We are a start-up that fits people who have lost a right hand, and we want our first powered hands in users' homes soon. We need a right bionic prosthetic hand that obeys the wearer's muscle signals.

1. Adult size: at most 265 mm from longest fingertip to rear rim. Leaving the thumb aside, the palm is at most 105 mm broad and 50 mm thick.
2. Mass at most 420 g with battery.
3. It holds a bottle, rests on a mouse, presses one button and pinches small things between thumb and index finger. Fingers close in under 0.5 s unloaded.
4. Each finger and the thumb carries 0.3 kg on its pad, straight or curled.
5. Any open digit takes a brief 20 N push on its pad or knock from the side.
6. It screws into the wearer's wrist unit: 1/2-20 UNF female thread, 50 mm across. Forearm sockets stay as they are, so everything except the armband goes in the hand.
7. Commands come by Bluetooth Low Energy from a wireless muscle-signal armband that we buy.
8. At least 30 minutes of light gripping per charge. It charges from a 12 V adapter with a 5.5 × 2.1 mm plug.
9. The wearer can stop all motion with the other hand.
10. Dry indoor use, 10 to 30 °C.
11. A broken finger is replaced within an hour with hand tools.
12. 50 hands a year, the first five within ten weeks. Materials and bought work stay under €800 a hand.

The maker is a small prosthetics workshop with a lathe, a mill, printers of several kinds, casting and laminating benches and an electronics bench. Local firms supply moulding, sheet metal, machining, coating and circuit boards.

## Design

## What the digits must carry

The pad of a straight finger lies 66 mm from the knuckle. I want the fingertip to curl with the knuckle, so the drive also pays for the tip's own arm of 35 mm. Together that is about 0.1 m, and 0.3 kg asks 0.3 × 9.81 × 0.1 = 0.29 N m.

The 20 N push is harsher. It turns the finger back with 1.3 N m, which no small servo should have to hold. Stops must take it.

## Six servos in one hand

One motor pulling all the fingers would be light, but it can't press a single button. Each finger gets its own drive. The thumb gets two: a swing of 90°, so that it lies flat for a mouse and opposes for a pinch, and a hinge of 60°.

A micro servo is 23 × 12 × 24 mm, or 29 mm with its horn. Four in a row with shafts across the hand need 4 × 29 = 116 mm, more than the 105 mm allowed. So I stagger them lengthwise. The index, little and middle servos lie near the back of the hand, and the ring servo lies one layer higher. A 2 mm frame plate separates the layers. The palm comes to 43 mm thick and about 95 mm broad.

Cords would route easily, but they only pull and need return springs that the servos then fight. Flat links push and pull.

## Leverage where the finger is longest

A horn of 8 mm (9 on the middle finger) pushes a pin in the finger's tail, 11 mm from the knuckle. Each horn starts near its dead point, where leverage is high and the finger is straight. I count half of the 0.55 N m stall torque as usable.

- **Index and little, open:** the levers are 5.1 mm at the finger and 2.9 mm at the horn, so 0.275 × 5.1/2.9 = 0.48 N m against 0.29 needed. The least ratio, 1.28, still gives 0.35.
- **Middle and ring:** the least ratio is 1.1, late in the stroke, which gives 0.30 N m. The curled finger then needs about 0.19.
- **Thumb swing:** 0.275 × 1.15 = 0.32 N m against at most 0.15, with the pad up to 50 mm from the axis.
- **Thumb hinge:** 0.275 × 1.4 = 0.38 N m against 0.20, including the coupled tip.

The index servo turns 143° for a full close: 143/60 × 0.13 s = 0.31 s.

The links are 1.5 mm stainless sheet, laser-cut and reamed. At stall the short link carries 0.55 N m / 2.9 mm = 190 N, which with its bend makes about 108 MPa. A printed link of that size would break.

## Stops and wide bearings

An open finger's tail stands on the servo frame, 9 mm below the knuckle. The 20 N push becomes 1.3 N m / 9 mm = 144 N there, about 12 MPa on the tail's two cheeks. The fingertip's heel stands on the proximal segment in the same way. The thumb's two hinges have stops of their own, which keep a push off the rod and its servo. Its swing has a stop only when flat. Swung out, it meets 20 N × 27 mm = 0.54 N m with 0.32 usable, and needs a lock or a stronger servo.

Side knocks go through the hinges. Each finger hinge has a bearing 8.6 mm long in a 9.1 mm fork. At the middle finger's foot, 20 N × 76 mm on a section of 58 mm³ gives 26 MPa in bending, about half of what I count for PLA.

All hinges are plain: hardened stainless pins, pressed in PLA on one side and free in reamed bores on the other. They are 2.5 mm at each digit's first hinge, 3 mm at the thumb's swing and 2 mm elsewhere. At the horns the links turn on 3 mm shoulder screws instead. The thumb hinge is worked by a bought rod with a ball link at each end.

## Printing, because of fifty a year

The hand needs thirteen plastic shapes. Even at €2,000 a mould that is €26,000, or €520 a hand in the first year, out of €800. Any change after the first fittings would also mean reworking a mould. So all thirteen are filament-printed in PLA, which is stiff and cheap.

Printing sets the shapes. The back and cuff are one shell with a flat for the bed, and the palm is its lid. The proximal segment prints on its back, so that bending runs along the layers. One proximal segment and one fingertip serve all four fingers. The finger base comes in two depths, because the steep short links pry at the index and little fingers' feet.

Pads are 1 mm nitrile rubber, cut from sheet and glued in shallow seats.

## The wrist stud

A 20 N push on the middle finger acts 205 mm from the stud's root. On the 10.8 mm relief that is 4,100 N mm / 124 mm³ = 33 MPa. The sharp corner at its root can double that, and printed PLA bears only about 50 MPa. The adapter is therefore aluminium 6061-T6, turned and milled. Its 3 mm flange is keyed in the cuff's bulkhead and drawn onto four M3 inserts. The cuff flares until it clears a 50 mm wrist unit.

## Power, leads and the stop

Six stalled servos draw 6 × 1.2 = 7.2 A at 6 V, so the converter is rated for 8 A. The pack is 7.4 V, 550 mAh: 4.1 Wh. Once a digit has met its work, the controller eases its servo to 0.15 A. All six servos then take 5.4 W, and the pack lasts about 40 minutes after converter losses.

The pack lies across the wrist under foam. The control board stands across the cuff. In the model it bears only the controller; converter, main transistor, charger and radio are still to be placed. A rocker on the little-finger side opens the main transistor and so cuts every drive.

Every lead ends in a keyed plug on the board. The index, middle and little leads rise through a notch in the frame, and the ring lead follows the wall. The thumb's lead passes a small window in the recess and keeps a slack loop for the swing.

## Assembly and repair

Fingers are built singly, then screwed to the frame beside their servos. The thumb and swing servo go on the palm plate. Battery, switch and socket go into the shell, the frame is lowered onto four spigots, and the palm closes over it. Five M2 screws from the back draw the palm down, and a sixth holds the frame. Board and wrist adapter go in last, through the cuff.

Repair runs backwards. A finger is held by two M2 screws, its link's pin and one shoulder screw.

## Check against the brief

1. **Size:** met. About 237 mm long, 95 mm broad and 43 mm thick, against 265, 105 and 50.
2. **Mass:** estimated at 340 g; to be tested on a scale.
3. **Grips and speed:** the slowest finger closes in 0.31 s against 0.5, met. With the thumb swung 65° and curled 16°, its pad meets the index pad. The grips are to be tested with users.
4. **0.3 kg a digit:** met by torque on all six drives. How long the servos hold it before they grow too warm is to be tested.
5. **20 N, brief:** not met by the swung-out thumb until its swing has a lock or a stronger servo. The rest is to be tested on printed samples. PLA creeps, and I estimate that 12 to 15 N is the limit for a lasting load.
6. **Wrist:** met. 1/2-20 UNF stud, 10 mm long; the cuff clears about 52 mm round it for the 50 mm unit.
7. **Armband:** no Bluetooth Low Energy radio is in the model yet. One must be chosen; pairing to be tested.
8. **Running time and charging:** met for a light grip, about 40 minutes against 30. With 0.3 kg on every pad I expect about 20. The socket fits the 5.5 × 2.1 plug, but charging from 12 V isn't shown before the charger is placed.
9. **Stop:** not shown until the rocker's transistor is on the board and tried with all drives loaded.
10. **Environment:** to be tested. Nothing is sealed, a hot car would soften PLA, and servos warm up while they hold. The controller warns at 45 °C on the case and then eases the grip.
11. **Finger change in an hour:** to be tested. The wrist adapter and the board must come out first, and a pressed pin must be driven out.
12. **Volume, date and cost:** not costed. Printed shapes, hobby servos and laser-cut sheet need no moulds. Parts must still be priced against €800, and print hours and deliveries planned against 50 a year and ten weeks.

One more weak spot is the three long links. At full stall their double bends bring the middle finger's and the thumb swing's to about 210 MPa, roughly the yield of annealed 304, and the ring finger's to about 250 MPa. At half of stall they see half of that. Full stall leaves no margin, so all three need wider bends or cold-rolled 304 before release.

design.py (build123d, millimetres) builds the pieces and their assembly, and ends with product, the parts list, where each made piece names the folder of its shop programs. Its other words: bodies: what moves as one, the first standing still; joins: how the copies of a body hold; joints: a tree, each at 0 in the pose drawn; stops: copies that meet at the end of a range; loops: pins that close a linkage; cables: drawn only; order: each copy with the way it comes from, and how far; show: about six seconds of the product at work; stands: false if it is held, hung or bolted down; mounted: what a wall, door or bench holds; yearly: how many are made in a year; spec: the ratings, loads, sizes and flows of such a product; drives: what moves each axis; tools: tool points with their payload. Part 1 of 3:

FILE: design.py
"""A printed right prosthetic hand with six micro servos.

Hand frame: x from the wrist seam to the fingers, y to the little finger, z out of the palm, 0 at the fingers' middle plane.
Finger frame: origin under the knuckle, x along the finger. Carrier frame: x on the thumb's swing axis. Thumb frame: origin on its first hinge.
"""
import functools
import math
from bisect import bisect
from itertools import accumulate

from build123d import *


CUT, KEEP = Mode.SUBTRACT, Mode.INTERSECT

# ---- Fits and stock
PIN, PIN_TIGHT, PIN_FREE = 2, 1.985, 2.1  # m6 pins; reamed holes: tight in PLA (5/64 inch), running
KNURL = 1.8  # length of the knurl on a pin that sits in PLA
AXLE, AXLE_TIGHT, AXLE_FREE, AXLE_LENGTH = 3, 2.99, 3.1, 8
ROOT_PIN, ROOT_TIGHT, ROOT_FREE = 2.5, 2.49, 2.6  # at the first hinge of each digit, where a side load has its longest lever
HINGE_PIN, COUPLER_PIN, FORK_PIN, THUMB_ROOT_PIN, THUMB_PIN, THUMB_COUPLER_PIN = 14, 8.5, 8, 12, 11, 6.5
SHEET, PLAY, SEAM, LEAD_IN, ROUGH = 1.5, 0.25, 0.2, 0.3, 0.2  # ROUGH: more play at a face printed on support
LINK_WIDTH, LINK_BEND, LINK_EYE, HORN_EYE, COUPLER_WIDTH, COUPLER_EYE = 3.6, 3, 2.4, 2.9, 2.8, 2.2
M2_CLEAR, M2_HEAD, PILOT, M3_CLEAR, M3_SINK = 2.4, 4.4, 1.8, 3.4, 6.9
INSERT_D, INSERT_LENGTH, LONG_INSERT, M3_INSERT_D = 3, 4, 6, 4  # the holes of heat-set inserts; their knurls are larger and melt in

# ---- Micro servo, 23 x 12 and 24 high without its horn, with one hole in each tab, 28 apart; z from its bottom along the shaft
SERVO_NOSE, SERVO_TAIL, SERVO_WIDTH, SERVO_CASE, SERVO_CAP, SERVO_TOP = -6, 17, 12, 20, 24, 29
SERVO_HOLES, SERVO_TABS, TAB_UNDER, TAB_OVER, SERVO_POST = (-8.5, 19.5), (-10.5, 21.5), 15, 17, 7.5
GROMMET, GROMMET_Z = 3.2, 3  # where the lead leaves the case
LINK_PLANE, HORN, LONG_HORN, THUMB_HORN, HORN_THICK = 30, 8, 9, 6, 3

# ---- Fingers
FINGERS = {"index": (102, -25.7, -2), "middle": (117, 1.4, 10.3), "ring": (103, 24.6, 17.6), "little": (92, 49, 24.4)}  # knuckle x, y, splay
KNUCKLE, MIDDLE_JOINT, KNUCKLE_RANGE = (0, 4.5), (35, -0.8), 90
PROXIMAL_WIDTH, FORK_WIDTH, FORK_GAP, FORK_END = 14.4, 15, 9.1, 4.7
PROXIMAL_TOP, PROXIMAL_BOTTOM, PROXIMAL_TAIL, PROXIMAL_PLATE, PROXIMAL_WALL = 6.2, -7.2, -10.5, 27, 1.6
RIB, BARREL, RIB_SLOT, CROSS_SCREW, CROSS_SEAT = 3.8, 3, (13.5, 5), (7.3, 3.5), -5.8
KNUCKLE_BOSS, BOSS_FLANK = 3.5, 4.6  # radius of the eye round the knuckle's pin in each cheek, and where it runs out into the top face
HUB, TIP_HUB, TIP_HUB_FLAT = FORK_GAP - 2 * PLAY, 3.2, (2.15, 8)  # the barrels of base and fingertip fill their forks, and so take side loads; the fingertip's has a flat (height, slope) under the couplers
RIB_KEEL, RIB_WEB, GUSSET = -1, 5, 5  # underside of the rib, top of the web that widens it there, and the gussets at its root
# An open finger stands on two stops: its tail on the frame (z from and to, width), and the fingertip's heel on the segment's back wall
TAIL_STOP, TAIL_STOP_WIDTH, TIP_HEEL = (-6, -3), 13.2, [(-0.5, -4), (-0.5, -6.4), (2.5, -6.4), (6.2, -4.2), (6.2, 0)]
FOOT, FOOT_WIDTH, FOOT_FLOOR, FOOT_SEAT = (-19.5, -12), 9, 2.2, 2.2
SPUR_END, SPUR_WIDTH, SPUR_FLOOR, SPUR_TOP = -27.4, 7.4, 1.2, 5.4  # the foot's spur hooks behind a step of the frame and takes a second screw
FOOT_SCREWS = [(-16.5, FOOT_FLOOR), (-24, SPUR_FLOOR)]
FOOT_DROP = {"index": 2.4, "middle": 0, "ring": 0, "little": 2.4}  # the steep short links pry at their fingers' feet, which stand so much deeper in the frame
TIP_LENGTH, TIP_WIDTH, TIP_FACES, TIP_BEND, TIP_LUG, TIP_ROOT, TIP_ROUND = 42, 13, (-8.4, 2.5), 32.5, 5, 14, 4.4
PAD_START, PAD_SLOPE, PAD_SIZE, PAD_CORNER, PAD_CENTRE = 28, 11, (10.6, 8.4), 3, 7.4
PAD_THICK, PAD_SUNK = 1, 0.4
CRANK, BASE_CRANK, TIP_CRANK = (11, 240), (5.9, -42), (5.8, 52)  # radius, angle
COUPLER_BEND = (8.6, -0.6)
CRANK_SIDE = {"index": -1, "middle": -1, "ring": 1, "little": 1}  # from which the crank pin is driven in
# Servo shaft x, z; the side on which its case lies; horn radius and angle; posts on the horn's side of the tabs; bends of the link, with its width there; reach of the pedestal's leg.
# Each horn starts near its dead point, so that the ratio is highest where the finger is longest
SHORT_DRIVE = dict(shaft=(-19, -17), horn=(HORN, 191), head_posts=False, bends=[(-8.2, -8.2, LINK_WIDTH)], leg=10)
DRIVES = {"index": dict(SHORT_DRIVE, side=1),
          "middle": dict(shaft=(-65, -17), horn=(LONG_HORN, 165), head_posts=True, bends=[(-10.4, -8.9, 3.5), (-60, -8.9, 3.6)], leg=6.6, side=1),
          "ring": dict(shaft=(-43, -2.7), horn=(HORN, 151), head_posts=True, bends=[(-8.6, -8.4, 4.5), (-40.2, -7.8, 5.3)], leg=10, side=1),
          "little": dict(SHORT_DRIVE, side=-1)}
BUTTRESSES = [((-12, SERVO_NOSE - PLAY), 5), ((SERVO_TAIL + PLAY, 23), 3)]  # x and foot on the servo: posts that stand behind the tabs are wider and deeper

# ---- Skin: x, thumb side, little side, back, palm, fullness above and below, widest line, lean of the thumb side.
# The cuff flares on the palm side until it is round inside and takes a wrist unit
SKIN = [(-52, -16, 51, -33.2, 44, 2, 2.3, -4, 0), (-40, -14.9, 47.5, -33.1, 36, 2, 2.4, -5.5, 0),
        (-28, -15, 44.8, -33, 26.6, 2.1, 2.6, -7.5, 0), (-16, -15.5, 42.2, -33, 17.8, 2.3, 2.9, -9.5, 0),
        (-6, -18.5, 41.5, -33, 12.6, 2.7, 3.2, -8, 0.06), (3, -25.5, 42, -33, 10.7, 3.1, 3.6, -4, 0.17),
        (11, -32, 43.8, -33, 11, 3.4, 3.9, -1, 0.24), (20, -34.5, 45.5, -32.6, 11, 3.4, 4.1, 0, 0.2),
        (34, -35.3, 46.5, -31, 11, 3.2, 4.1, 0, 0.2), (50, -35.7, 48, -29, 11, 3.2, 4.3, 0, 0.2),
        (64, -36, 49.3, -28.4, 11, 3, 4.9, 0, 0.2), (76, -36.3, 52.3, -28.3, 10.8, 2.5, 5.3, 0, 0.19),
        (88, -36.3, 57.2, -28.3, 10.4, 2.2, 5.1, 0, 0.18), (100, -36.3, 61.5, -28, 9.5, 2.2, 4.4, 0, 0.17), (112, -36.3, 63.5, -28, 8.5, 2.2, 4, 0, 0.16)]
WALL, LIFT, PALM_FACE, MOUTH_ROUND = 2.2, 32.8, 10.6, 0.7  # back and palm each have a flat for the printer's bed, and the cuff's lip is round
NOSE_LINE = [(-45, 103), (-30, 106.3), (-15, 107.7), (0, 106.7), (15, 103.2), (30, 99), (45, 94.3), (60, 89), (75, 83)]  # y, x of the webs
NOSE_ROUND = [(-24, 12), (-12, 10.2), (-4.5, 7.6), (-0.8, 3.5), (0, -3), (0, -11), (-1.2, -19.6), (-5.5, -25.8), (-14, -28.6), (-24, -29.6)]  # set back, z
MOUTH, MOUTH_FACING = (-40.7, 17.5, -8.5), (-1, 0.05, 0.285)
NOTCH_WIDTH, NOTCH_BACK, NOTCH_FLOOR, CHEEK = 15.6, -11.2, -12.4, 1.8
NOTCH_CORNER = (1.1, 3)  # the floor's corners are filled, which leaves a wall beside the outer fingers
WINDOWS = {"index": (NOTCH_BACK, 0.5), "middle": (-18, 5), "ring": (-9.3, 3), "little": (NOTCH_BACK, 0.5)}  # end and corner of each notch in the palm
CHEEKS = [("index", -1, 3, 3, 3.5), ("index", 1, 8, CHEEK, 2.5), ("middle", -1, -3, CHEEK, 3), ("middle", 1, -3.5, CHEEK, 3),
          ("ring", -1, 4, CHEEK, 2), ("little", -1, 8, CHEEK, 3), ("little", 1, 3, CHEEK, 1.5)]  # finger, side, front, thickness, top
CHEEK_TIPS = [((115.4, 120), (-14, -4)), ((85, 95), (58.6, 62))]  # x, y: the two outermost are cut square
WRIST_SEAM, PARTING = 3.1, -1
PLATE_EDGE = [(WRIST_SEAM, 34.5), (10, 37.5), (20, 39.8), (33, 41.5), (48, 42.5), (62, 43)]
PLATE_SIZE = ((WRIST_SEAM, 115.2), (-35.5, 50.6))  # its outermost corners are cut square
PLATE_LINE = [(67, 46), (115, 67.6), (125, -30), (92, -32.5), (86, -33.6), (68, -33.6), (68, -45), (6.8, -45), (6.8, -24.5), (WRIST_SEAM, -17)]
SEAM_LEDGES = [((69, 86), (-35.5, -33), 4), ((WRIST_SEAM, 8), (-32, -25.5), 0.4), ((103.4, 110), (-37, -33), 1.9), ((59.5, 67.4), (-35, -29), -12.6),
               ((61.5, 68), (42.6, 47), 6.8)]  # x, y, z: where the skin is steep, the seam's edges are blunt
PLATE_LEDGES = [((2, 10.4), (32.5, 40), 6.1), ((20, 64), (38.5, 46), 6.2), ((60, 82), (44.5, 55), 4.6), ((69.8, 95), (-35, -32), 2)]  # x, y, underside of the plate's edge there
LITTLE_LEDGE = [(-21, 5), (-13, 2.6), (-8, 2), (-2, 1.3), (5, 1.3), (5, 9), (-21, 9)]  # the shell's blunt edge beside the little finger
GROOVE = [(3, 34.5, 7.8, 6.3, 0.8), (10, 37.5, 7.5, 6, 0.8), (20, 39.8, 7.9, 3.5, 0.8), (33, 41.5, 7.8, 1.8, 0.7), (48, 42.5, 8, 1.2, 0.6), (62, 43, 7.9, 0.6, 0.3)]  # x, y, z, width, depth
# Thumb recess: x, y of its rim, z of its floor at the hand's edge, sag
RECESS = [(12, -13, -12, 2), (17, -3.5, -18, 2), (22, 2.5, -21, 1), (29, 4.6, -22, 0), (36, 3.2, -22.5, 0), (43, -0.7, -22.5, 0.5), (50, -6.3, -21, 1.5),
          (56, -13.2, -16, 2), (62, -21.5, -9, 1), (68, -27, -7, 0.5)]
RECESS_BACK, RECESS_FRONT, RECESS_EDGE, RECESS_TOP = [(13.6, 14), (14, 10), (18.3, -8), (19, -30)], 67.4, -33, 11
HEEL_ROOM = [(12.5, 25), (12.5, -3.5), (15.2, -11.5), (20, -16.5), (24, -16.5), (24, 25)]  # x, z behind the thumb's base
LINK_SLOT, LEAD_WINDOW, LEAD_WINDOW_SIZE = ((35, -8.5), (29, -24), 6.4), Pos(41.8, -17.5, -6.5) * Rot(0, 0, -22) * Rot(22, 0, 0), (4.2, 6.4)  # the two openings of the recess

# ---- Inside of the palm
FRAME_Z, PEDESTAL, PEDESTAL_WIDTH, PEDESTAL_TOP, BEAM_TOP = (-10.8, -8.8), (SPUR_END - 0.4, -11.6), 11.8, 4.2, 1.6
FRAME_SIZE = ((4, 107.4), (-31.8, 50.4))  # x and y over all
FRAME_LINE = [(29, -6.3), (34, -7.6), (58, -3), (61.5, -12), (64, -23), (71, -23), (72, -20.3), (91, -21), (100.5, -18), (102, -10), (106.6, -6.4),
              (104.4, 5), (100.5, 8), (99.5, 13), (93.6, 15.5), (90.4, 26), (93.5, 27.5), (91, 33.5), (86, 34.8), (83.5, 40), (67, 33.5), (60, 37), (36, 39.8), (28, 39.8),
              (28, 30.4), (33, 30.4), (35, 28.4), (35, 24), (4, 24), (4, 2), (28.6, 2)]  # with an open notch for the leads, and a shelf between pack and swing servo
BEAM_LINE = [(74.5, -19.5), (91, -20), (94.3, -16), (96, -10), (105, -7), (103, 4.5), (93.5, 6), (93, 15), (89.5, 26), (82.5, 39.5), (68.5, 33), (75, 14), (86, 2), (86, -6), (74.5, -14.5)]  # ties the pedestals together
FRAME_LEGS = {"middle": [(-54, 1.3, 4), (-47, -3.7, -1.3)], "ring": [(-58, -6, -3.6)]}  # rear end and sides of each rib
LINK_WAY, HORN_WAY, RIB_TOP = 2.6, 9, -1.8  # widths of the ways under the pedestals
LINK_WAYS = {"middle": (-70, -13), "ring": (-50, -12)}  # rear end and floor
LINK_ROOF, HORN_ROOF = [(-70, -1.6), (PEDESTAL[0], -1.6), (-26, -2.8), (-22, -2.8), (-18.5, -1.8), (0, -1.8)], [(-31, -5.2), (-15, -5.2), (PEDESTAL[1], -3), (0, -3)]  # x, z
FRAME_TOE = ((-14, -3.2), (-13, -8.2), (FRAME_Z[0], -7))  # in the little finger's frame: it stands on a ledge of the shell
COLUMNS, HEEL_COLUMN, COLUMN_D, COLUMN_SEAT = [(31.8, 36.3), (68, -19.2), (98, -14), (96.5, 9.5)], (9, -14.5), 6.6, -14.4  # the first stands clear of the swing servo's screw
SPIGOT, SPIGOT_HOLE = 4, 4.5  # on the columns and in the frame; ISO 273 medium
PALM_COLUMNS = [(x, y, FRAME_Z[1]) for x, y in (*COLUMNS, HEEL_COLUMN)]  # four stand on the frame, one on the shell
ANCHOR, ANCHOR_SEAT, ANCHOR_CLEAR = (63.1, 30.4), -20, 2.6  # holds the frame down behind the little finger; its hole is ISO 273 coarse
ANCHOR_RIBS = {"little": ((-34, -25.4), (-9.5, -4.6), (COLUMN_SEAT, FRAME_Z[0])), "ring": ((-36.5, -29), (15.5, 19.5), (FRAME_Z[1], -5.2))}  # in those fingers' frames: they tie it to the beam
PALM_SCREWS = [*((x, y, COLUMN_SEAT) for x, y, _ in PALM_COLUMNS), (*ANCHOR, ANCHOR_SEAT)]
PLATE_WEBS = [((96.5, 104), (6.6, 12.4), 2), ((98, 106), (-17, -11), 2), ((64.5, 69.5), (-25, -19.2), -5.6), ((2, 14), (-25, -13), 2), ((10.8, 18.3), (-25, -2), 2),
              ((67.4, 86), (-35, -32.2), 1), ((10.8, 18.3), (-8, 4.75), 2), ((10.8, 18.3), (28.25, 35), 2)]  # x, y, lower face: they tie columns, lugs and posts to the walls
BATTERY, BATTERY_AT = (24, 43, 15.2), (14.5, 11, -28.2)
CUSHION, CUSHION_THICK = (16, 20), 3  # foam, squeezed to 2.2 by the frame's shelf: it holds the pack down and lets it swell by a tenth
SWITCH_AT, SWITCH_HOLE = (47, 42, -16.5), (13.6, 8.6)  # cut-out of a KCD11 rocker
LEAD_FENCE = ((37.3, 43), (40.4, 41.6), (-10, -1))  # keeps the ring finger's lead clear of the column
JACK_AT, JACK_THREAD, JACK_PANEL, JACK_NUT = (33, -13, -27.6), 8, 3, (10, 2)  # 5.5 x 2.1 panel socket, M8 x 1
VENTS, VENT_PITCH, VENT_WIDTH = [((-8, 0), 6.6, 4), ((36, 54), -2.4, 6), ((69, 87), -11, 9)], 4.5, 2  # x, first y, count: in the back, under the board and the servos
THERMISTOR, THERMISTOR_AT = (3.6, 6, 1), 8  # on the motor's end of the middle finger's servo, which works hardest; its height on the case
PIPE_AT, PIPE_D, PIPE_LENGTH = (-9.2, 1, -31.6), 3, 3.2  # the lamp's light pipe, in the back

# ---- Wrist
BOARD_AT, BOARD_SIZE, BOARD_CORNER, BOARD_THICK, BOARD_HOLE = (-12.6, 13.4, -11), (50, 36), 13, 1.6, 3.2
CONTROLLER_AT, CONTROLLER_SIZE, HEADER_ROWS, HEADER_PINS, HEADER_PITCH, HEADER_HIGH = (-4.7, 0), (17.8, 33), 15.24, 12, 2.54, 3  # Pro Mini, on the board's back
BOARD_HOLES, BOARD_SCREW = [(-19.6, 9.1), (19.6, 9.1)], 6  # the board hangs on lugs of its own, and takes no load from the wrist
LUG_RADIUS, LUG_LENGTH, LUG_FACE = 3.7, 8, BOARD_THICK + 0.05  # the face leaves room for the board's varnish
# The adapter's flange lies in a recess of the cuff's bulkhead, which keys it, and bears on the four inserts that its screws draw.
# From its outer face to the mouth the cuff is clear for an adult wrist unit, 50 across
WRIST_AT, BULKHEAD = (-22, BOARD_AT[1], -4.7), (-3, 2.5)  # the flange's inner face on the stud's axis; the bulkhead's faces, outward from there
WRIST_HOLES, WRIST_SCREW = [(-18, -15.6), (18, -15.6), (9, 16), (-9, 16)], 8  # the first two lugs pass notches of the board
FLANGE_SIDE, FLANGE_CORNER, FLANGE_THICK = [(11.5, -25.2), (25.4, -16.4), (25.4, 5), (12.5, 20.6)], 12, 3  # corners of half its outline
STUD_D, STUD_PITCH, STUD_LENGTH, STUD_RELIEF, STUD_CHAMFER = 12.7, 1.27, 10, (10.8, 2.2), 1  # 1/2-20 UNF, the stud of a prosthetic terminal device
SOCKETS = {name: (-6.6, 14.6 - 5.6 * k) for k, name in enumerate(("ring", "swing", "thumb", "middle", "little", "index"))}  # JST PH, three pins
SOCKET_PITCH, POWER_PLUS, POWER_MINUS = 2, (21.9, 2.5), (21.9, -2.5)  # XT30
SWITCH_SOCKET, CHARGE_SOCKET, SENSOR_SOCKET, SMALL_PITCH = (16.4, -1.8), (-21.9, 0), (-17.2, 0), 1.5  # JST PH, two pins; ZH, two and four pins

# ---- Thumb
SWING_AXIS, SWING_TILT, SWING_RANGE = (-30, 3), 15, 90
SWING_PLANE, SWING_SHAFT, SWING_HORN, SWING_CRANK, SWING_BENDS = 33.3, (11, -1.8), 30, (10, -37), [(-16.5, -6, 4.2), (7, -4.8, 4.7)]
HEEL_LUG, FRONT_LUG, LUG_D, COLLAR, COLLAR_D = (8.8, 12.5), (RECESS_FRONT, 72), (6.6, 7.6), (62, 67.1), 15  # the heel lug stands out of the skin, for a wall round its pin
# Base: x, outer and inner side, keel's outer and inner side, bottom, top
THUMB_BASE = [(12.8, -9.5, -1, -7.5, -3, -3.5, 5), (16, -13.8, 2.2, -11, -2, -12, 11), (21, -15.3, 5, -13.3, 0.3, -17.2, 16.3), (26, -16.5, 6.6, -13.3, 0.3, -17.2, 19.2),
              (32, -18, 8, -13.3, 0.3, -17.2, 21.2), (38, -19.7, 8.5, -13.3, 0.3, -17.2, 22), (46.8, -21.5, 8.5, -13.3, 0.3, -17.2, 20.8),
              (51.5, -19, 7, -10, 0, -13, 16), (56.5, -14, 5.4, -6, 0.5, -8.5, 12.3), (62.5, -6.8, 4.6, -3.5, 1.5, -5.5, 6.5)]
CARRIER_BORES, SWING_FORK = [(THUMB_BASE[0][0], 19), (COLLAR[1], 58.6)], (SWING_PLANE - 4, SWING_PLANE + 4)  # x of mouth and floor; ends of the link's fork
CROWN = [(0, 0.12), (0.085, 0.42), (0.25, 0.77), (0.485, 1), (0.74, 0.97), (0.92, 0.68), (1, 0.2)]  # facet corners: share of width, share of height
BILGE = [(0.8, 0.42), (0.36, 0.86), (0, 1)]
BASE_EDGE = -20.1  # the outer corner is blunt
BASE_MOUTH = [(38, -27), (43, -21.2), (48.5, -15.2), (53, -10.4), (58.5, -7.3), (62, -6.6), (70, -6.6), (70, -27)]
SWING_STOP, SWING_STOP_X = (5.5, -14, -11.5), (45, 49)  # lying flat, a lug on the carrier stands on a pad in the recess: y of their faces, z from and to
TRAY_PLAY, NOSE_BRIDGE = 0.5, 6.5  # at each end of the servo, so that its lead slides down past the nose's post; depth of that post, which bridges the lead's well
THUMB_WALL, THUMB_PARTING, THUMB_SERVO, THUMB_HORN_ANGLE = 1.4, 2, (39.5, -6.5, -15.5), 40
ROD_ROOM = [(46.9, -0.8), (47.4, -5.2), (49, -7.1), (63, -9.4), (63, -4.6), (56, -2.6)]  # wider than the slot, for the rod's sway
THUMB_SCREWS, THUMB_SCREW_SEAT = [(39, -15.8), (55.3, 1.5)], -2.5
LEAD_WAY, LEAD_WAY_Z, LEAD_WAY_WIDTH, LEAD_WELL = [(51.8, -6.5), (51.8, -1.2), (47.3, 3.3), (41, 3.3), (41, 13)], -3, 2.8, 52.4  # the servo's lead rises in front of that post
THUMB_HINGE, THUMB_SPLAY, THUMB_JOINT, THUMB_RANGE = (57.1, -10.9, 7.2), -21, (25.5, 0), 60
THUMB_CRANK, THUMB_BASE_CRANK, THUMB_TIP_CRANK = (9, 54), (5.5, -40), (5.5, 80)  # radius, angle
THUMB_FIN, THUMB_LUG, THUMB_CHEEK, THUMB_EYE, CORE_END, TIP_STEM = (-4.3, 2.2), (-2.8, 2.2), 4.2, 2.5, 3.3, (43, 6)  # y of the carrier's fin, the tip's lug and the inner cheek
FIN_HUB, TIP_CORE_HUB, THUMB_HUB_D = (THUMB_FIN[0], THUMB_CHEEK - PLAY), (THUMB_LUG[0], THUMB_CHEEK - PLAY), 5.8  # each bearing runs on beside the coupler, and so takes side loads
CORE_ROOT, CORE_SIDES, CORE_TAPER = (-6.5, 6), (-5, 6), (8, 18)  # y of the middle core at its first fork and its second, and x between them; wider at the first
CORE_TOP, CORE_BILGE, CORE_KEEL, CORE_CHAMFER, THUMB_PASSAGE = 4, -3.6, -5.6, 2.3, (THUMB_LUG[1] - ROUGH, THUMB_CHEEK)  # the coupler runs in the passage
# An open thumb stands on two stops: its middle core on the fin's ledge (front, z), and the tip's heel on the end of that core's keel
FIN_LEDGE, THUMB_HEEL, LUG_ROOM = (8, -0.8), [(0, CORE_KEEL), (2, CORE_KEEL), (3.2, -4.4), (3.2, 0)], 8.4
EAR_Y, EAR_RADIUS = (-3.7, 2.3), 3  # the ear carries the rod's ball
THUMB_MIDDLE = [(2, -10.4, 8.4, -8.6, 8.4), (26, -6.4, 8.3, -7.2, 7)]  # x, sides, back, pad side
THUMB_TIP = [(26, -8.4, 8.4, -7.6, 7.4), (34, -8.7, 7.5, -7.6, 7.4), (40, -8.8, 6.3, -7.2, 7), (45.5, -8.7, 4.9, -6.3, 6), (49.5, -8.2, 3.2, -5, 4.6), (52, -6.3, 0.8, -3, 2.7), (52.8, -4.3, -1.3, -1.3, 1.1)]
MIDDLE_ENDS, TIP_END, SHELL_SLOT = ((6.6, 0.28), (22.3, 0.17)), (29.3, 0.12), (17, 35.5)  # x and skew of each open end; ends of the slots
BALL, BALL_WIDTH, BALL_EYE, BALL_LINK, ROD_D, ROD_LENGTH = 4, 3.6, (6, 2), (3, 9, 4.6), 1.6, 10  # ball links: eye across and thick; shank across, long, tapped
THUMB_PAD_AT, THUMB_PAD_SLOPE, THUMB_PAD_WIDTH, THUMB_PAD_FLAT, THUMB_PAD_BEND = (42, -2.6, 6.3), 15, 5.6, 6.8, (4.7, 95)  # rubber round the thumb's tip: radius, angle


def polar(centre, radius, angle):
    return (centre[0] + radius * math.cos(math.radians(angle)), centre[1] + radius * math.sin(math.radians(angle)))


def spot(frame, x, y, z):
    return (frame * Pos(x, y, z)).position


def way(frame, x, y, z):
    return spot(frame, x, y, z) - frame.position


CRANK_PIN, BASE_PIN, TIP_PIN = polar(KNUCKLE, *CRANK), polar(KNUCKLE, *BASE_CRANK), polar(MIDDLE_JOINT, *TIP_CRANK)
TIP_EAR = polar((0, 0), TIP_CRANK[0], TIP_CRANK[1] - TIP_BEND)
THUMB_EAR, THUMB_BASE_PIN, THUMB_TIP_PIN = polar((0, 0), *THUMB_CRANK), polar((0, 0), *THUMB_BASE_CRANK), polar(THUMB_JOINT, *THUMB_TIP_CRANK)
SWING_PIN, SWING_HORN_PIN = polar(SWING_AXIS, *SWING_CRANK), polar(SWING_SHAFT, HORN, SWING_HORN)
BOARD_NOTCHES = [(x, y + WRIST_AT[2] - BOARD_AT[2]) for x, y in WRIST_HOLES[:2]]
CARRIER_PIN = polar((0, 0), SWING_CRANK[0], SWING_CRANK[1] - SWING_TILT)
COUPLER_SLOPE = math.degrees(math.atan2(THUMB_TIP_PIN[1] - THUMB_BASE_PIN[1], THUMB_TIP_PIN[0] - THUMB_BASE_PIN[0]))
COUPLER_Y, THUMB_COUPLER_Y, THUMB_EAR_Y = TIP_LUG / 2 + PLAY, THUMB_LUG[1] + PLAY, EAR_Y[1] + BALL_WIDTH / 2

HAND = Pos(0, 0, LIFT)
AT = {name: Pos(x, y, 0) * Rot(0, 0, splay) for name, (x, y, splay) in FINGERS.items()}
TIP = Pos(MIDDLE_JOINT[0], 0, MIDDLE_JOINT[1]) * Rot(0, -TIP_BEND, 0)
PAD = Pos(PAD_START, 0, TIP_FACES[1]) * Rot(0, PAD_SLOPE, 0)
CARRIER = Pos(0, *SWING_AXIS) * Rot(SWING_TILT, 0, 0)
THUMB = Pos(*THUMB_HINGE) * Rot(0, 0, THUMB_SPLAY)
THUMB_PAD = Pos(*THUMB_PAD_AT) * Rot(0, THUMB_PAD_SLOPE, 0)
THUMB_CASE, THUMB_OUTPUT = (Pos(*THUMB_SERVO) * Rot(0, 0, a) for a in (180, THUMB_HORN_ANGLE))
BOARD = Plane(BOARD_AT, x_dir=(0, 1, 0), z_dir=(1, 0, 0)).location
SWING_SERVO = Plane((SWING_PLANE - LINK_PLANE, *SWING_SHAFT), x_dir=(0, 1, 0), z_dir=(1, 0, 0)).location
SWITCH = Plane(SWITCH_AT, x_dir=(1, 0, 0), z_dir=(0, 1, 0)).location
JACK, PIPE = (Pos(*at) * Rot(180, 0, 0) for at in (JACK_AT, PIPE_AT))
WRIST = Plane(WRIST_AT, x_dir=(0, -1, 0), z_dir=(-1, 0, 0)).location


def servo_at(name, angle=180):
    """A finger servo's case in the hand, or at the horn's angle its output."""
    drive = DRIVES[name]
    (x, z), side, (c, s) = drive["shaft"], drive["side"], polar((0, 0), 1, angle)
    return AT[name] * Plane((x, side * LINK_PLANE, z), x_dir=(c, 0, s), z_dir=(0, -side, 0)).location


def foot_screws(name):
    """Where a finger's two screws enter the frame."""
    return [(x, z - FOOT_DROP[name]) for x, z in FOOT_SCREWS]


def horn_pin(name):
    return polar(DRIVES[name]["shaft"], *DRIVES[name]["horn"])


def across(point, y):
    """Z along +y, through the point (x, z)."""
    return Pos(point[0], y, point[1]) * Rot(-90, 0, 0)


def pin_from(point, side, far):
    """A pin through the point (x, z), driven in from that side until its tip is at y = far."""
    return Pos(point[0], far, point[1]) * Rot(-90 * side, 0, 0)


def upright(y):
    """A flat link stood in the xz plane, from y toward -y."""
    return Pos(0, y, 0) * Rot(90, 0, 0)


# ---- Features: each works on the part that is being built
def block(x, y, z, mode=Mode.ADD):
    add(Solid.make_box(x[1] - x[0], y[1] - y[0], z[1] - z[0], Plane((x[0], y[0], z[0]))), mode=mode)


def rod(start, end, d, mode=Mode.ADD):
    line = Vector(end) - Vector(start)
    add(Solid.make_cylinder(d / 2, line.length, Plane(start, z_dir=line)), mode=mode)


def cross_rod(point, y, d, mode=Mode.ADD):
    rod((point[0], y[0], point[1]), (point[0], y[1], point[1]), d, mode)


def bore(start, end, d, blind=False, mode=CUT):
    """A hole from face to face, with a lead-in at each open mouth."""
    line, r = Vector(end) - Vector(start), d / 2
    far = [(r, line.length)] if blind else [(r, line.length - LEAD_IN), (r + LEAD_IN, line.length)]
    profile = Face(Wire.make_polygon([(x, 0, z) for x, z in ((0, 0), (r + LEAD_IN, 0), (r, LEAD_IN), *far, (0, line.length))]))
    add(Plane(start, z_dir=line) * Solid.revolve(profile, 360, Axis.Z), mode=mode)


def cross_bore(point, y, d):
    bore((point[0], y[0], point[1]), (point[0], y[1], point[1]), d)


def prism(face, y, mode=Mode.ADD):
    """A side view, drawn in x and z, from y[0] to y[1]."""
    add(Solid.extrude(upright(y[1]) * face, (0, y[0] - y[1], 0)), mode=mode)


def slab(face, z, mode=Mode.ADD):
    add(Solid.extrude(Pos(0, 0, z[0]) * face, (0, 0, z[1] - z[0])), mode=mode)


def both(width):
    return (-width / 2, width / 2)


def outline(points, discs=()):
    """A polygon, with discs (centre, radius) on it."""
    with BuildSketch(mode=Mode.PRIVATE) as shape:
        add(Face(Wire.make_polygon(points)))
        for centre, radius in discs:
            with Locations(centre):
                Circle(radius)
    return shape.face()


def round_box(x, y, radius):
    with BuildSketch(mode=Mode.PRIVATE) as shape:
        with Locations((sum(x) / 2, sum(y) / 2)):
            RectangleRounded(x[1] - x[0], y[1] - y[0], radius)
    return shape.face()


def strap(points, width, eyes=(), holes=()):
    """A bar through the points, with an eye (radius) and a hole (diameter) at each end."""
    with BuildSketch(mode=Mode.PRIVATE) as shape:
        with BuildLine() as centre:
            FilletPolyline(*points, radius=width) if len(points) > 2 else Line(*points)
        trace(centre.line, width)
        for end, radius in zip((points[0], points[-1]), eyes):
            with Locations(end):
                Circle(radius)
        for end, d in zip((points[0], points[-1]), holes):
            with Locations(end):
                Circle(d / 2, mode=CUT)
    return shape.face()


def servo_posts(z, y=both(SERVO_WIDTH)):
    """Two posts beside a servo's case, each with the pilot of a tab screw."""
    for x in ((SERVO_TABS[0] - 0.5, SERVO_NOSE - PLAY), (SERVO_TAIL + PLAY, SERVO_TABS[1] + 0.5)):
        block(x, y, z)
    for x in SERVO_HOLES:
        rod((x, 0, z[0] - 0.1), (x, 0, z[1] + 0.1), PILOT, CUT)


UNDER_TABS, OVER_TABS = (TAB_UNDER - SERVO_POST, TAB_UNDER), (TAB_OVER, TAB_OVER + SERVO_POST)


# ---- The skin
def between(rows, x):
    """The row at x, on curves that pass through the given rows and never overshoot them."""
    rates = [[(v - u) / (b[0] - a[0]) for u, v in zip(a, b)] for a, b in zip(rows, rows[1:])]
    slopes = [rates[0], *([2 * p * q / (p + q) if p * q > 0 else 0 for p, q in zip(a, b)] for a, b in zip(rates, rates[1:])), rates[-1]]
    k = min(max(bisect([r[0] for r in rows], x) - 1, 0), len(rows) - 2)
    h = rows[k + 1][0] - rows[k][0]
    t = (x - rows[k][0]) / h
    return [(1 + 2 * t) * (1 - t) ** 2 * a + t * (1 - t) ** 2 * h * p + t * t * (3 - 2 * t) * b + t * t * (t - 1) * h * q
            for a, b, p, q in zip(rows[k], rows[k + 1], slopes[k], slopes[k + 1])]


def skin_section(x, inset):
    """The outline across the hand at x, so far inside the skin."""
    row, ahead = between(SKIN, x), between(SKIN, x + 0.1)
    y0, y1, z0, z1 = (row[i] + inset * math.hypot(1, (ahead[i] - row[i]) / 0.1) * (1 if i % 2 else -1) for i in range(1, 5))
    above, below, mid, lean = row[5:]
    fine = []
    for k in range(721):
        c, s = polar((0, 0), 1, k / 2 - 90)
        power, high = (2 / above, z1 - mid) if s > 0 else (2 / below, z0 - mid)
        z = mid + high * abs(s) ** power
        side = y0 + lean * max(mid - z, 0)
        fine.append(Vector(x, (side + y1) / 2 + (y1 - side) / 2 * math.copysign(abs(c) ** power, c), z))
    run = [0, *accumulate((b - a).length for a, b in zip(fine, fine[1:]))]
    spots = [(bisect(run, s := run[-1] * k / 32) - 1, s) for k in range(32)]
    points = [fine[i] + (fine[i + 1] - fine[i]) * ((s - run[i]) / (run[i + 1] - run[i])) for i, s in spots]
    return Wire([Edge.make_spline(points, periodic=True, parameters=list(range(33)))])


def nose_section(y, x, inset):
    """The outline along the hand at y that rounds it off between the fingers."""
    points = []
    for k, (back, z) in enumerate(NOSE_ROUND):
        a, b = NOSE_ROUND[max(k - 1, 0)], NOSE_ROUND[min(k + 1, len(NOSE_ROUND) - 1)]
        points.append(Vector(x + back, y, z) + Vector(b[1] - a[1], 0, a[0] - b[0]).normalized() * inset)
    corners = [points[-1], (-60, y, -50), (-60, y, 40), points[0]]
    return Wire([Edge.make_spline(points), *(Edge.make_line(p, q) for p, q in zip(corners, corners[1:]))])


@functools.cache
def skin(inset=0):
    first, last = SKIN[0][0], SKIN[-1][0]
    with BuildPart(mode=Mode.PRIVATE) as part:
        add(Solid.make_loft([skin_section(first + (last - first) * k / 20, inset) for k in range(21)]))
        add(Solid.make_loft([nose_section(y, x, inset) for y, x in NOSE_LINE]), mode=KEEP)
    return part.solid()


@functools.cache
def recess(wall=0):
    """The thumb's recess, or with a wall the bowl round it."""
    sections = []
    for k in range(12):
        x, rim, floor, sag = between(RECESS, RECESS[0][0] + (RECESS[-1][0] - RECESS[0][0]) * k / 11)
        a, b = Vector(x, rim, RECESS_TOP), Vector(x, RECESS_EDGE, floor)
        down = (b - a).normalized()
        out = Vector(0, -down.Z, down.Y)
        ends = [p + out * wall for p in (a - down * 4 - out * sag, b + down * 9 - out * sag * 2)]
        curve = Edge.make_spline([ends[0], (a + b) / 2 + out * (sag + wall), ends[1]])
        corners = [ends[1], (x, -60, ends[1].Z), (x, -60, 20), (x, ends[0].Y, 20), ends[0]]
        sections.append(Wire([curve, *(Edge.make_line(p, q) for p, q in zip(corners, corners[1:]))]))
    with BuildPart(mode=Mode.PRIVATE) as part:
        add(Solid.make_loft(sections))
        back = [(x - wall * 0.7, z) for x, z in RECESS_BACK]
        prism(outline([(back[0][0], 25), *back, (back[-1][0], -45), (RECESS_FRONT, -45), (RECESS_FRONT, 25)]), (-70, 20), KEEP)
        prism(outline([(x + wall * (1 if x == HEEL_ROOM[-1][0] else -0.7), z - wall * 0.7) for x, z in HEEL_ROOM]), (-50, SWING_AXIS[0] + 8.3 + wall))
        neck = outline([(52, 0), (52, 13.5 + wall), (56.5, 13.3 + wall), (COLLAR[0], COLLAR_D / 2 + 0.7 + wall), (RECESS_FRONT + wall, COLLAR_D / 2 + 0.7 + wall), (RECESS_FRONT + wall, 0)])
        add(Pos(0, *SWING_AXIS) * Rot(170, 0, 0) * Solid.revolve(neck, 360, Axis.X))  # room for the neck and its collar to swing
    return part.solid()


def plate_area(grow):
    """The palm plate seen from above, or so much larger the opening that takes it."""
    corners = [Vector(p) for p in (*PLATE_EDGE, *PLATE_LINE)]
    outward = [Vector(a.Y - b.Y, b.X - a.X).normalized() for a, b in zip(corners, corners[1:] + corners[:1])]
    points = [p + (m + n) * (grow / (1 + m.dot(n))) for p, m, n in zip(corners, outward[-1:] + outward, outward)]
    with BuildSketch(mode=Mode.PRIVATE) as area:
        with BuildLine():
            Spline(*points[:len(PLATE_EDGE)])
            Polyline(*points[len(PLATE_EDGE) - 1:], points[0])
        make_face()
    return area.face()


def groove():
    """The crease between palm and back on the little finger's side."""
    return Solid.make_loft([Wire.make_polygon([(x, y - width / 2, z + 0.15 * width - depth), (x, y + 0.9, z - depth), (x, y + 2.4, z + 0.5), (x, y - width, z + 0.3 * width + 0.8)]) for x, y, z, width, depth in GROOVE], ruled=True)


@functools.cache
def hollow_hand():
    """Palm, back and cuff as one wall, with the cheeks beside the knuckles."""
    with BuildPart(mode=Mode.PRIVATE) as part:
        add(skin())
        for name, side, front, thick, top in CHEEKS:
            with Locations(AT[name]):
                prism(round_box((front - 19, front), (top - 11, top), 5), sorted((side * (NOTCH_WIDTH / 2 - 0.5), side * (NOTCH_WIDTH / 2 + thick))))
        add(skin(WALL), mode=CUT)
        split(bisect_by=Plane(MOUTH, z_dir=MOUTH_FACING), keep=Keep.BOTTOM)
        fillet([e for e in part.edges() if e.center().X < MOUTH[0] + 12 and abs((e @ 0.5 - Vector(MOUTH)).dot(Vector(MOUTH_FACING))) < 0.01], MOUTH_ROUND)
        add(groove(), mode=CUT)
    return part.solid()


def corner(hole, radius):
    """From round a hole out into the nearest corner of the cuff."""
    return round_box(*(sorted((v - math.copysign(radius, v), math.copysign(40, v))) for v in hole), radius)


def board_face(grow=0):
    with BuildSketch(mode=Mode.PRIVATE) as shape:
        RectangleRounded(*(v + 2 * grow for v in BOARD_SIZE), BOARD_CORNER + grow)
        for hole in BOARD_NOTCHES:
            add(corner(hole, LUG_RADIUS + SEAM - min(grow, SEAM)), mode=CUT)
    return shape.face()


def flange_face(grow=0):
    with BuildSketch(mode=Mode.PRIVATE) as shape:
        Polygon(*FLANGE_SIDE, *((-x, y) for x, y in FLANGE_SIDE[::-1]), align=None)
        fillet(shape.vertices(), FLANGE_CORNER)
        if grow:
            offset(amount=grow)
    return shape.face()


def make_hand_shell():
    floor, (bx, by, bz), (length, width, height) = -40, BATTERY_AT, BATTERY
    with BuildPart() as fittings:
        for x, y in COLUMNS:
            rod((x, y, floor), (x, y, FRAME_Z[0]), COLUMN_D)
            rod((x, y, FRAME_Z[0]), (x, y, FRAME_Z[1] - 0.3), SPIGOT)  # spigot for the frame
        rod((*HEEL_COLUMN, floor), (*HEEL_COLUMN, FRAME_Z[1]), COLUMN_D)
        rod((*ANCHOR, floor), (*ANCHOR, COLUMN_SEAT), COLUMN_D)
        for x, y in COLUMNS[2:]:  # webs to the wall between the fingers
            block((x, x + 10), (y - 2.9, y + 2.9), (floor, -15))
        with Locations(AT["little"]):  # ledge under the frame's toe
            block((-7.5, 8), FRAME_TOE[1], (floor, FRAME_Z[0]))
        for x in (bx - 5.5, bx + 5.5):  # battery cradle
            block((x - 1, x + 1), (by - width / 2 - 3.5, by + width / 2 + 2), (floor, bz + 9))
        for y in (by - 8, by + 8):
            block((bx - length / 2 - 2, bx + length / 2 + 1.8), (y - 1, y + 1), (floor, bz + 6))
        block((bx - length / 2 - SEAM, bx + length / 2 + SEAM), (by - width / 2 - SEAM, by + width / 2 + SEAM), (bz, 0), CUT)
        with Locations(WRIST):  # bulkhead, and the lugs of the wrist screws behind it
            block(both(80), both(80), BULKHEAD)
            for x, y in WRIST_HOLES[2:]:
                slab(round_box((x - LUG_RADIUS, x + LUG_RADIUS), (y - LUG_RADIUS, 40), LUG_RADIUS - 0.1), (-LUG_LENGTH, 0))
        with Locations(BOARD):
            slab(board_face(0.3), (-20, 0), CUT)  # the board's way in
            for hole in BOARD_NOTCHES:
                slab(corner(hole, LUG_RADIUS), (WRIST_AT[0] - BOARD_AT[0], LUG_FACE))
            for hole in BOARD_HOLES:
                slab(corner(hole, LUG_RADIUS), (LUG_FACE, LUG_FACE + LUG_LENGTH))
        with Locations(WRIST):
            slab(flange_face(SEAM), (0, FLANGE_THICK), CUT)
        with Locations(SWITCH):
            block(both(19.4), (-7.5, 9), (-1.6, 8))
        block(*LEAD_FENCE)
        with Locations(JACK):
            rod((0, 0, -JACK_PANEL), (0, 0, 6), JACK_THREAD + SEAM + 2 * WALL)
        with Locations(PIPE):
            rod((0, 0, -2.2), (0, 0, 3), 6)
        add(skin(WALL / 2), mode=KEEP)
    with BuildPart() as openings:
        block((-60, 130), both(160), (floor, -LIFT))
        for x, y, z in SEAM_LEDGES:
            block(x, y, (z, 12))
        for x, y in CHEEK_TIPS:
            block(x, y, both(24))
        with Locations(AT["little"]):
            prism(outline(LITTLE_LEDGE), (NOTCH_WIDTH / 2 - 1, NOTCH_WIDTH))
        for name in FINGERS:
            with Locations(AT[name]):
                side = [(NOTCH_WIDTH / 2 - NOTCH_CORNER[0], NOTCH_FLOOR), (NOTCH_WIDTH / 2, NOTCH_FLOOR + NOTCH_CORNER[1]), (NOTCH_WIDTH / 2, 20)]
                add(Solid.extrude(Plane.YZ.offset(NOTCH_BACK if name != "middle" else PEDESTAL[0]) * outline([*side, *((-y, z) for y, z in side[::-1])]), (50, 0, 0)))
        for x, y, seat in PALM_SCREWS:
            rod((x, y, floor), (x, y, 0), M2_CLEAR)
            rod((x, y, floor), (x, y, seat), M2_HEAD + 0.2)
        rod((*ANCHOR, floor), (*ANCHOR, 0), ANCHOR_CLEAR)
        with Locations(BOARD):
            for x, y in BOARD_HOLES:
                bore((x, y, LUG_FACE), (x, y, LUG_FACE + LUG_LENGTH), M3_INSERT_D, blind=True, mode=Mode.ADD)
        with Locations(WRIST):
            for x, y in WRIST_HOLES:
                bore((x, y, 0), (x, y, -LONG_INSERT - 1), M3_INSERT_D, blind=True, mode=Mode.ADD)
        with Locations(SWITCH):  # sunk panel and cut-out for a KCD11 rocker
            block(both(16), (-5.5, 10), (0, 12))
            block(both(SWITCH_HOLE[0]), both(SWITCH_HOLE[1]), (-5, 0))
        with Locations(JACK):  # sunk seat of a 5.5 x 2.1 panel socket
            rod((0, 0, 0), (0, 0, 8), 10.6)
            bore((0, 0, -JACK_PANEL), (0, 0, 0), JACK_THREAD + SEAM, mode=Mode.ADD)
        with Locations(PIPE):  # sunk seat of the light pipe
            rod((0, 0, 0), (0, 0, 3), PIPE_D + 1.2)
            rod((0, 0, -PIPE_LENGTH), (0, 0, 0), PIPE_D + SEAM)
        for x, first, count in VENTS:
            with Locations(*((0, first + k * VENT_PITCH) for k in range(count))):
                block(x, both(VENT_WIDTH), (floor, -24))
    with BuildPart() as shell:
        add(hollow_hand())
        slab(plate_area(SEAM), (PARTING, 25), CUT)
        add(recess(WALL + SEAM), mode=CUT)
        add(fittings.part)
        add(openings.part, mode=CUT)
    return shell.part


def make_palm_plate():
    with BuildPart() as fittings:
        add(recess(WALL))
        for x in ((WRIST_SEAM, HEEL_LUG[1]), FRONT_LUG):
            block(x, (SWING_AXIS[0] - 3.2, SWING_AXIS[0] + 6), (PARTING + 0.4, 12))
        for x, y, low in PLATE_WEBS:
            block(x, y, (low, 12))
        for x, y, z in PALM_COLUMNS:
            rod((x, y, z), (x, y, 15), COLUMN_D)
        with Locations(SWING_SERVO):
            servo_posts(UNDER_TABS, (-SERVO_WIDTH / 2 + 1.5, 20))
        add(skin(WALL / 2), mode=KEEP)
        slab(plate_area(0), (-30, 25), KEEP)
    with BuildPart() as bowl:
        add(recess(WALL))
        add(skin(), mode=KEEP)
    with BuildPart() as openings:
        for x, y, z in PLATE_LEDGES:
            block(x, y, (PARTING, z))
        rod((*COLUMNS[0], PARTING), (*COLUMNS[0], PALM_FACE), COLUMN_D + SEAM, CUT)
        for x in (HEEL_LUG, FRONT_LUG):
            bore((x[0], *SWING_AXIS), (x[1], *SWING_AXIS), AXLE_TIGHT, mode=Mode.ADD)
        rod((0, *SWING_AXIS), (HEEL_LUG[0], *SWING_AXIS), AXLE + 0.6)
        rod((FRONT_LUG[1], *SWING_AXIS), (FINGERS["index"][0], *SWING_AXIS), AXLE + 0.4)
        slab(strap(LINK_SLOT[:2], LINK_SLOT[2], (LINK_SLOT[2] / 2 + 0.05,) * 2), (-25, 12))
        slab(outline([LINK_SLOT[1], (LINK_SLOT[1][0], -27.2), (SWING_PLANE + 1.4, -27.2), (SWING_PLANE + 1.4, LINK_SLOT[0][1])]), (-25, 12))
        with Locations(LEAD_WINDOW):
            slab(round_box(*map(both, LEAD_WINDOW_SIZE), 0.6), both(14))
        for name, (back, corner) in WINDOWS.items():
            with Locations(AT[name]):
                slab(round_box((back, 40), both(NOTCH_WIDTH), corner), (-5, 20))
                block((PEDESTAL[0] - 0.3, 0), both(PEDESTAL_WIDTH + 0.6), (-5, PEDESTAL_TOP + 0.3))
                block((PEDESTAL[0], 0), both(SPUR_WIDTH + 0.6), (-5, SPUR_TOP + 0.3))
                block((FOOT[0] - 0.4, 0), both(FOOT_WIDTH + 0.8), (-5, 20 if back == NOTCH_BACK else KNUCKLE[1] + BARREL + 0.3))
                block((NOTCH_BACK, 0), both(NOTCH_WIDTH), (-5, PROXIMAL_TOP + 0.3))
        for servo in (servo_at("ring"), SWING_SERVO):  # room for the horns
            with Locations(servo):
                rod((0, 0, SERVO_TOP - HORN_THICK - 0.4), (0, 0, SERVO_TOP + 3.7), 2 * (HORN + HORN_EYE + 0.3))
        with Locations(SWING_SERVO):  # way for a straight driver to the far tab screw
            rod((SERVO_HOLES[1], 0, TAB_OVER), (SERVO_HOLES[1], 0, FINGERS["ring"][0]), M2_HEAD)
        for x, y, z in PALM_COLUMNS:
            bore((x, y, z), (x, y, z + INSERT_LENGTH + 1.5), INSERT_D, blind=True, mode=Mode.ADD)
    with BuildPart() as plate:
        add(hollow_hand())
        slab(plate_area(0), (PARTING, 25), KEEP)
        add([fittings.part, bowl.part])
        add(Solid.make_cone(LUG_D[0] / 2, LUG_D[1] / 2, 4, Plane((HEEL_LUG[0], *SWING_AXIS), z_dir=(1, 0, 0))))
        add(recess(), mode=CUT)
        with Locations(CARRIER * Rot(0, 0, 90)):  # pad of the thumb's swing stop
            face, low, high = SWING_STOP
            prism(outline([(face, high), (face, low - 3), (face + 5.5, high - 2.2), (face + 1.5, high)]), [-x for x in SWING_STOP_X[::-1]])
        block(*PLATE_SIZE, (-30, PALM_FACE), KEEP)
        add(openings.part, mode=CUT)
    return plate.part

def make_servo_frame():
    with BuildPart() as ways:
        for name in FINGERS:
            with Locations(AT[name]):
                roof, width = (LINK_ROOF, LINK_WAY) if name in LINK_WAYS else (HORN_ROOF, HORN_WAY)
                rear, floor = LINK_WAYS.get(name, (HORN_ROOF[0][0], FRAME_Z[0]))
                prism(outline([(rear, floor), (rear, roof[0][1]), *roof[1:], (0, floor)]), both(width))
                block((FOOT[0] - 0.15, 0), both(FOOT_WIDTH + 0.3), (FOOT_FLOOR - FOOT_DROP[name], 10))
                block((PEDESTAL[0], FOOT[0] + 0.1), both(SPUR_WIDTH + 0.3), (SPUR_FLOOR - FOOT_DROP[name], 10))
                block((PEDESTAL[1], 5), both(NOTCH_WIDTH), (TAIL_STOP[1], 10))  # room for the finger's tail, down to its stop
                prism(outline([(PROXIMAL_TAIL - 0.5, TAIL_STOP[1]), (PROXIMAL_TAIL, TAIL_STOP[1] - 0.5), (PROXIMAL_TAIL, FRAME_Z[1]), (-9, FRAME_Z[1]), (-9, FRAME_Z[0]), (5, FRAME_Z[0]), (5, TAIL_STOP[1])]),
                      both(NOTCH_WIDTH))
                for x, z in foot_screws(name):
                    bore((x, 0, z), (x, 0, z - LONG_INSERT), INSERT_D, blind=True, mode=Mode.ADD)
        with Locations(AT["middle"]):
            block((-70, -54), (-3.5, 4.4), (-13.9, 0))  # room for the horn
            block((-54, -49), (-3.5, 0), (LINK_WAYS["middle"][1], FRAME_Z[0]))  # the link's way opens through the face of the index servo's post
        with Locations(AT["ring"]):
            block((-40, PEDESTAL[0]), both(LINK_WAY), (RIB_TOP, 10))  # its link rises here
        for x, y in COLUMNS:
            bore((x, y, FRAME_Z[0]), (x, y, FRAME_Z[1]), SPIGOT_HOLE, blind=True, mode=Mode.ADD)
            rod((x, y, FRAME_Z[1]), (x, y, 10), COLUMN_D + 0.6)
        bore((*ANCHOR, COLUMN_SEAT), (*ANCHOR, FRAME_Z[1]), INSERT_D, blind=True, mode=Mode.ADD)
        with Locations(JACK):  # room for the socket's nut
            block(both(14), both(JACK_NUT[0] + 2.4), (-JACK_PANEL - JACK_NUT[1] - 0.6, 0))
    with BuildPart() as frame:
        slab(outline(FRAME_LINE), FRAME_Z)
        slab(outline(BEAM_LINE), (FRAME_Z[1], BEAM_TOP))
        rod((*ANCHOR, COLUMN_SEAT), (*ANCHOR, FRAME_Z[1]), COLUMN_D)
        for name, rib in ANCHOR_RIBS.items():
            with Locations(AT[name]):
                block(*rib)
        for name, drive in DRIVES.items():
            with Locations(servo_at(name)):
                reach = (FRAME_Z[1] - drive["shaft"][1]) * -drive["side"]
                height = sorted((reach, -math.copysign(4.6, reach)))
                for x, foot in () if drive["head_posts"] else BUTTRESSES:
                    block(x, height, (foot, TAB_UNDER))
                servo_posts(OVER_TABS if drive["head_posts"] else UNDER_TABS, height)
            with Locations(AT[name]):
                low = FRAME_Z[0] if name in LINK_WAYS else TAIL_STOP[0]
                block(PEDESTAL, both(PEDESTAL_WIDTH), (low, PEDESTAL_TOP))
                block((PROXIMAL_TAIL - 5, PROXIMAL_TAIL), both(TAIL_STOP_WIDTH), (low, BEAM_TOP))
                block((PEDESTAL[0], PROXIMAL_TAIL), sorted((0, drive["side"] * drive["leg"])), (FRAME_Z[0], BEAM_TOP))
                for rear, *sides in FRAME_LEGS.get(name, ()):
                    block((rear, PEDESTAL[0]), sides, (FRAME_Z[0], RIB_TOP))
        with Locations(AT["middle"]):
            block((-47, -42), (-3.7, 4), (RIB_TOP, RIB_TOP + 2.2))  # tie over the link's way
        with Locations(AT["little"]):
            block(*FRAME_TOE)
        add(ways.part, mode=CUT)
        block(*FRAME_SIZE, (-30, 10), KEEP)
    return frame.part


def make_wrist_adapter():
    (relief, width), end, r = STUD_RELIEF, FLANGE_THICK + STUD_LENGTH, STUD_D / 2
    with BuildPart() as adapter:
        slab(flange_face(), (0, FLANGE_THICK))
        chamfer(adapter.edges().group_by(Axis.Z)[0], LEAD_IN)
        with BuildSketch(Plane.XZ):
            Polygon((0, FLANGE_THICK), (relief / 2, FLANGE_THICK), (relief / 2, FLANGE_THICK + width), (r, FLANGE_THICK + width),
                    (r, end - STUD_CHAMFER), (r - STUD_CHAMFER, end), (0, end), align=None)
        revolve(axis=Axis.Z)
        with Locations(*((x, y, FLANGE_THICK) for x, y in WRIST_HOLES)):
            CounterSinkHole(M3_CLEAR / 2, M3_SINK / 2, counter_sink_angle=90)
    return adapter.part


# ---- Fingers
def base_block(name):
    top, screws = KNUCKLE[1] + BARREL, foot_screws(name)
    foot_floor, spur_floor = (z for _, z in screws)
    keel = [(FOOT[1], foot_floor), (PEDESTAL[1] + 0.3, foot_floor), (-10.2, RIB_KEEL)]
    with BuildPart() as base:
        block(FOOT, both(FOOT_WIDTH), (foot_floor, top))
        fillet(base.edges().filter_by(Axis.X).group_by(Axis.Z)[-1], 1)
        block((SPUR_END, FOOT[0]), both(SPUR_WIDTH), (spur_floor, SPUR_TOP))
        prism(outline([(FOOT[1], top), *keel, (2.8, RIB_KEEL), (5.2, 2.3), (4.4, 5), (0, top)]), both(RIB))
        prism(outline([(FOOT[1], RIB_WEB), *keel, (0, RIB_KEEL), (1.2, 3.6), (0, RIB_WEB)], [(KNUCKLE, BARREL)]), both(HUB))
        prism(outline([(0, RIB_KEEL), (BASE_PIN[0], RIB_KEEL), (BASE_PIN[0], 2.5), (0, 2.5)], [(BASE_PIN, 2.3)]), both(TIP_LUG))
        slab(outline([(FOOT[1], -HUB / 2), (FOOT[1] + 1, -HUB / 2), (FOOT[1] + GUSSET, -RIB / 2), (FOOT[1] + GUSSET, RIB / 2), (FOOT[1] + 1, HUB / 2), (FOOT[1], HUB / 2)]), (RIB_WEB, top - 0.6))
        cross_bore(KNUCKLE, both(HUB), ROOT_FREE)
        cross_bore(BASE_PIN, both(TIP_LUG), PIN_TIGHT)
        for x, z in screws:
            rod((x, 0, z), (x, 0, top), M2_CLEAR, CUT)
            rod((x, 0, z + FOOT_SEAT), (x, 0, top), M2_HEAD, CUT)
    return base.part


def make_finger_base():
    return base_block("middle")


def make_deep_finger_base():
    return base_block("index")


def make_proximal():
    end, drop = MIDDLE_JOINT
    with BuildPart() as proximal:
        block((PROXIMAL_TAIL, PROXIMAL_PLATE), both(PROXIMAL_WIDTH), (PROXIMAL_BOTTOM, PROXIMAL_TOP))
        fillet(proximal.edges().filter_by(Axis.X), 2.2)
        flanks = [(-BOSS_FLANK, 3), (BOSS_FLANK, 3), (BOSS_FLANK, PROXIMAL_TOP), polar(KNUCKLE, KNUCKLE_BOSS - 0.05, 62), polar(KNUCKLE, KNUCKLE_BOSS - 0.05, 118), (-BOSS_FLANK, PROXIMAL_TOP)]
        prism(outline(flanks, [(KNUCKLE, KNUCKLE_BOSS)]), both(PROXIMAL_WIDTH))
        prism(outline([(PROXIMAL_TAIL, TAIL_STOP[0]), (PROXIMAL_TAIL + 1.2, PROXIMAL_BOTTOM), (PROXIMAL_TAIL, PROXIMAL_BOTTOM)]), both(FORK_WIDTH), CUT)
        block((20, end + TIP_HEEL[0][0]), both(FORK_GAP + 2.4), (PROXIMAL_BOTTOM, drop))  # back wall, out to the fingertip's heel
        prism(outline([(20, 4.6), (20, -6.2), (PROXIMAL_PLATE, -6.2), (end, drop - FORK_END), (end, drop + FORK_END), (PROXIMAL_PLATE, 4.6)], [(MIDDLE_JOINT, FORK_END)]), both(FORK_WIDTH))
        block((-20, 50), both(FORK_GAP), (PROXIMAL_BOTTOM + PROXIMAL_WALL, PROXIMAL_TOP - PROXIMAL_WALL + 0.1), CUT)
        block((-20, BARREL + 0.8), both(FORK_GAP), (0, 10), CUT)
        block((-20, -2.5), both(FORK_GAP), (-10, 0), CUT)
        block((end + TIP_HEEL[0][0], 50), both(FORK_GAP), (-10, 0), CUT)
        prism(outline([(PROXIMAL_PLATE - 5, 7), (PROXIMAL_PLATE - 5, 5.7), (PROXIMAL_PLATE - 1, 5.5), (PROXIMAL_PLATE - 1, 0), (40, 0), (40, 7)]), both(FORK_GAP), CUT)  # step for the curled tip
        slab(round_box((0, RIB_SLOT[0]), both(RIB_SLOT[1]), 1), (0, 10), CUT)
        for side in (1, -1):
            cross_rod(CRANK_PIN, sorted((side * (SHEET / 2 + PLAY), side * (PROXIMAL_WIDTH / 2 - 0.2))), 5.2)
        block((-20, 50), both(20), (-10, PROXIMAL_BOTTOM), CUT)
        for pin, width, d in ((KNUCKLE, PROXIMAL_WIDTH, ROOT_TIGHT), (MIDDLE_JOINT, FORK_WIDTH, PIN_TIGHT), (CRANK_PIN, PROXIMAL_WIDTH, PIN_TIGHT)):
            cross_bore(pin, both(width), d)
        cross_rod(CROSS_SCREW, (-10, CROSS_SEAT), 4.8, CUT)  # the screw ties the walls together across the slot
        cross_rod(CROSS_SCREW, (CROSS_SEAT, 10), PILOT, CUT)
        cross_rod(BASE_PIN, both(20), M2_CLEAR, CUT)  # way in and out for the couplers' pin
    return proximal.part


def pad_face(grow=0):
    return round_box((PAD_CENTRE - PAD_SIZE[0] / 2 - grow, PAD_CENTRE + PAD_SIZE[0] / 2 + grow), both(PAD_SIZE[1] + 2 * grow), PAD_CORNER + grow)
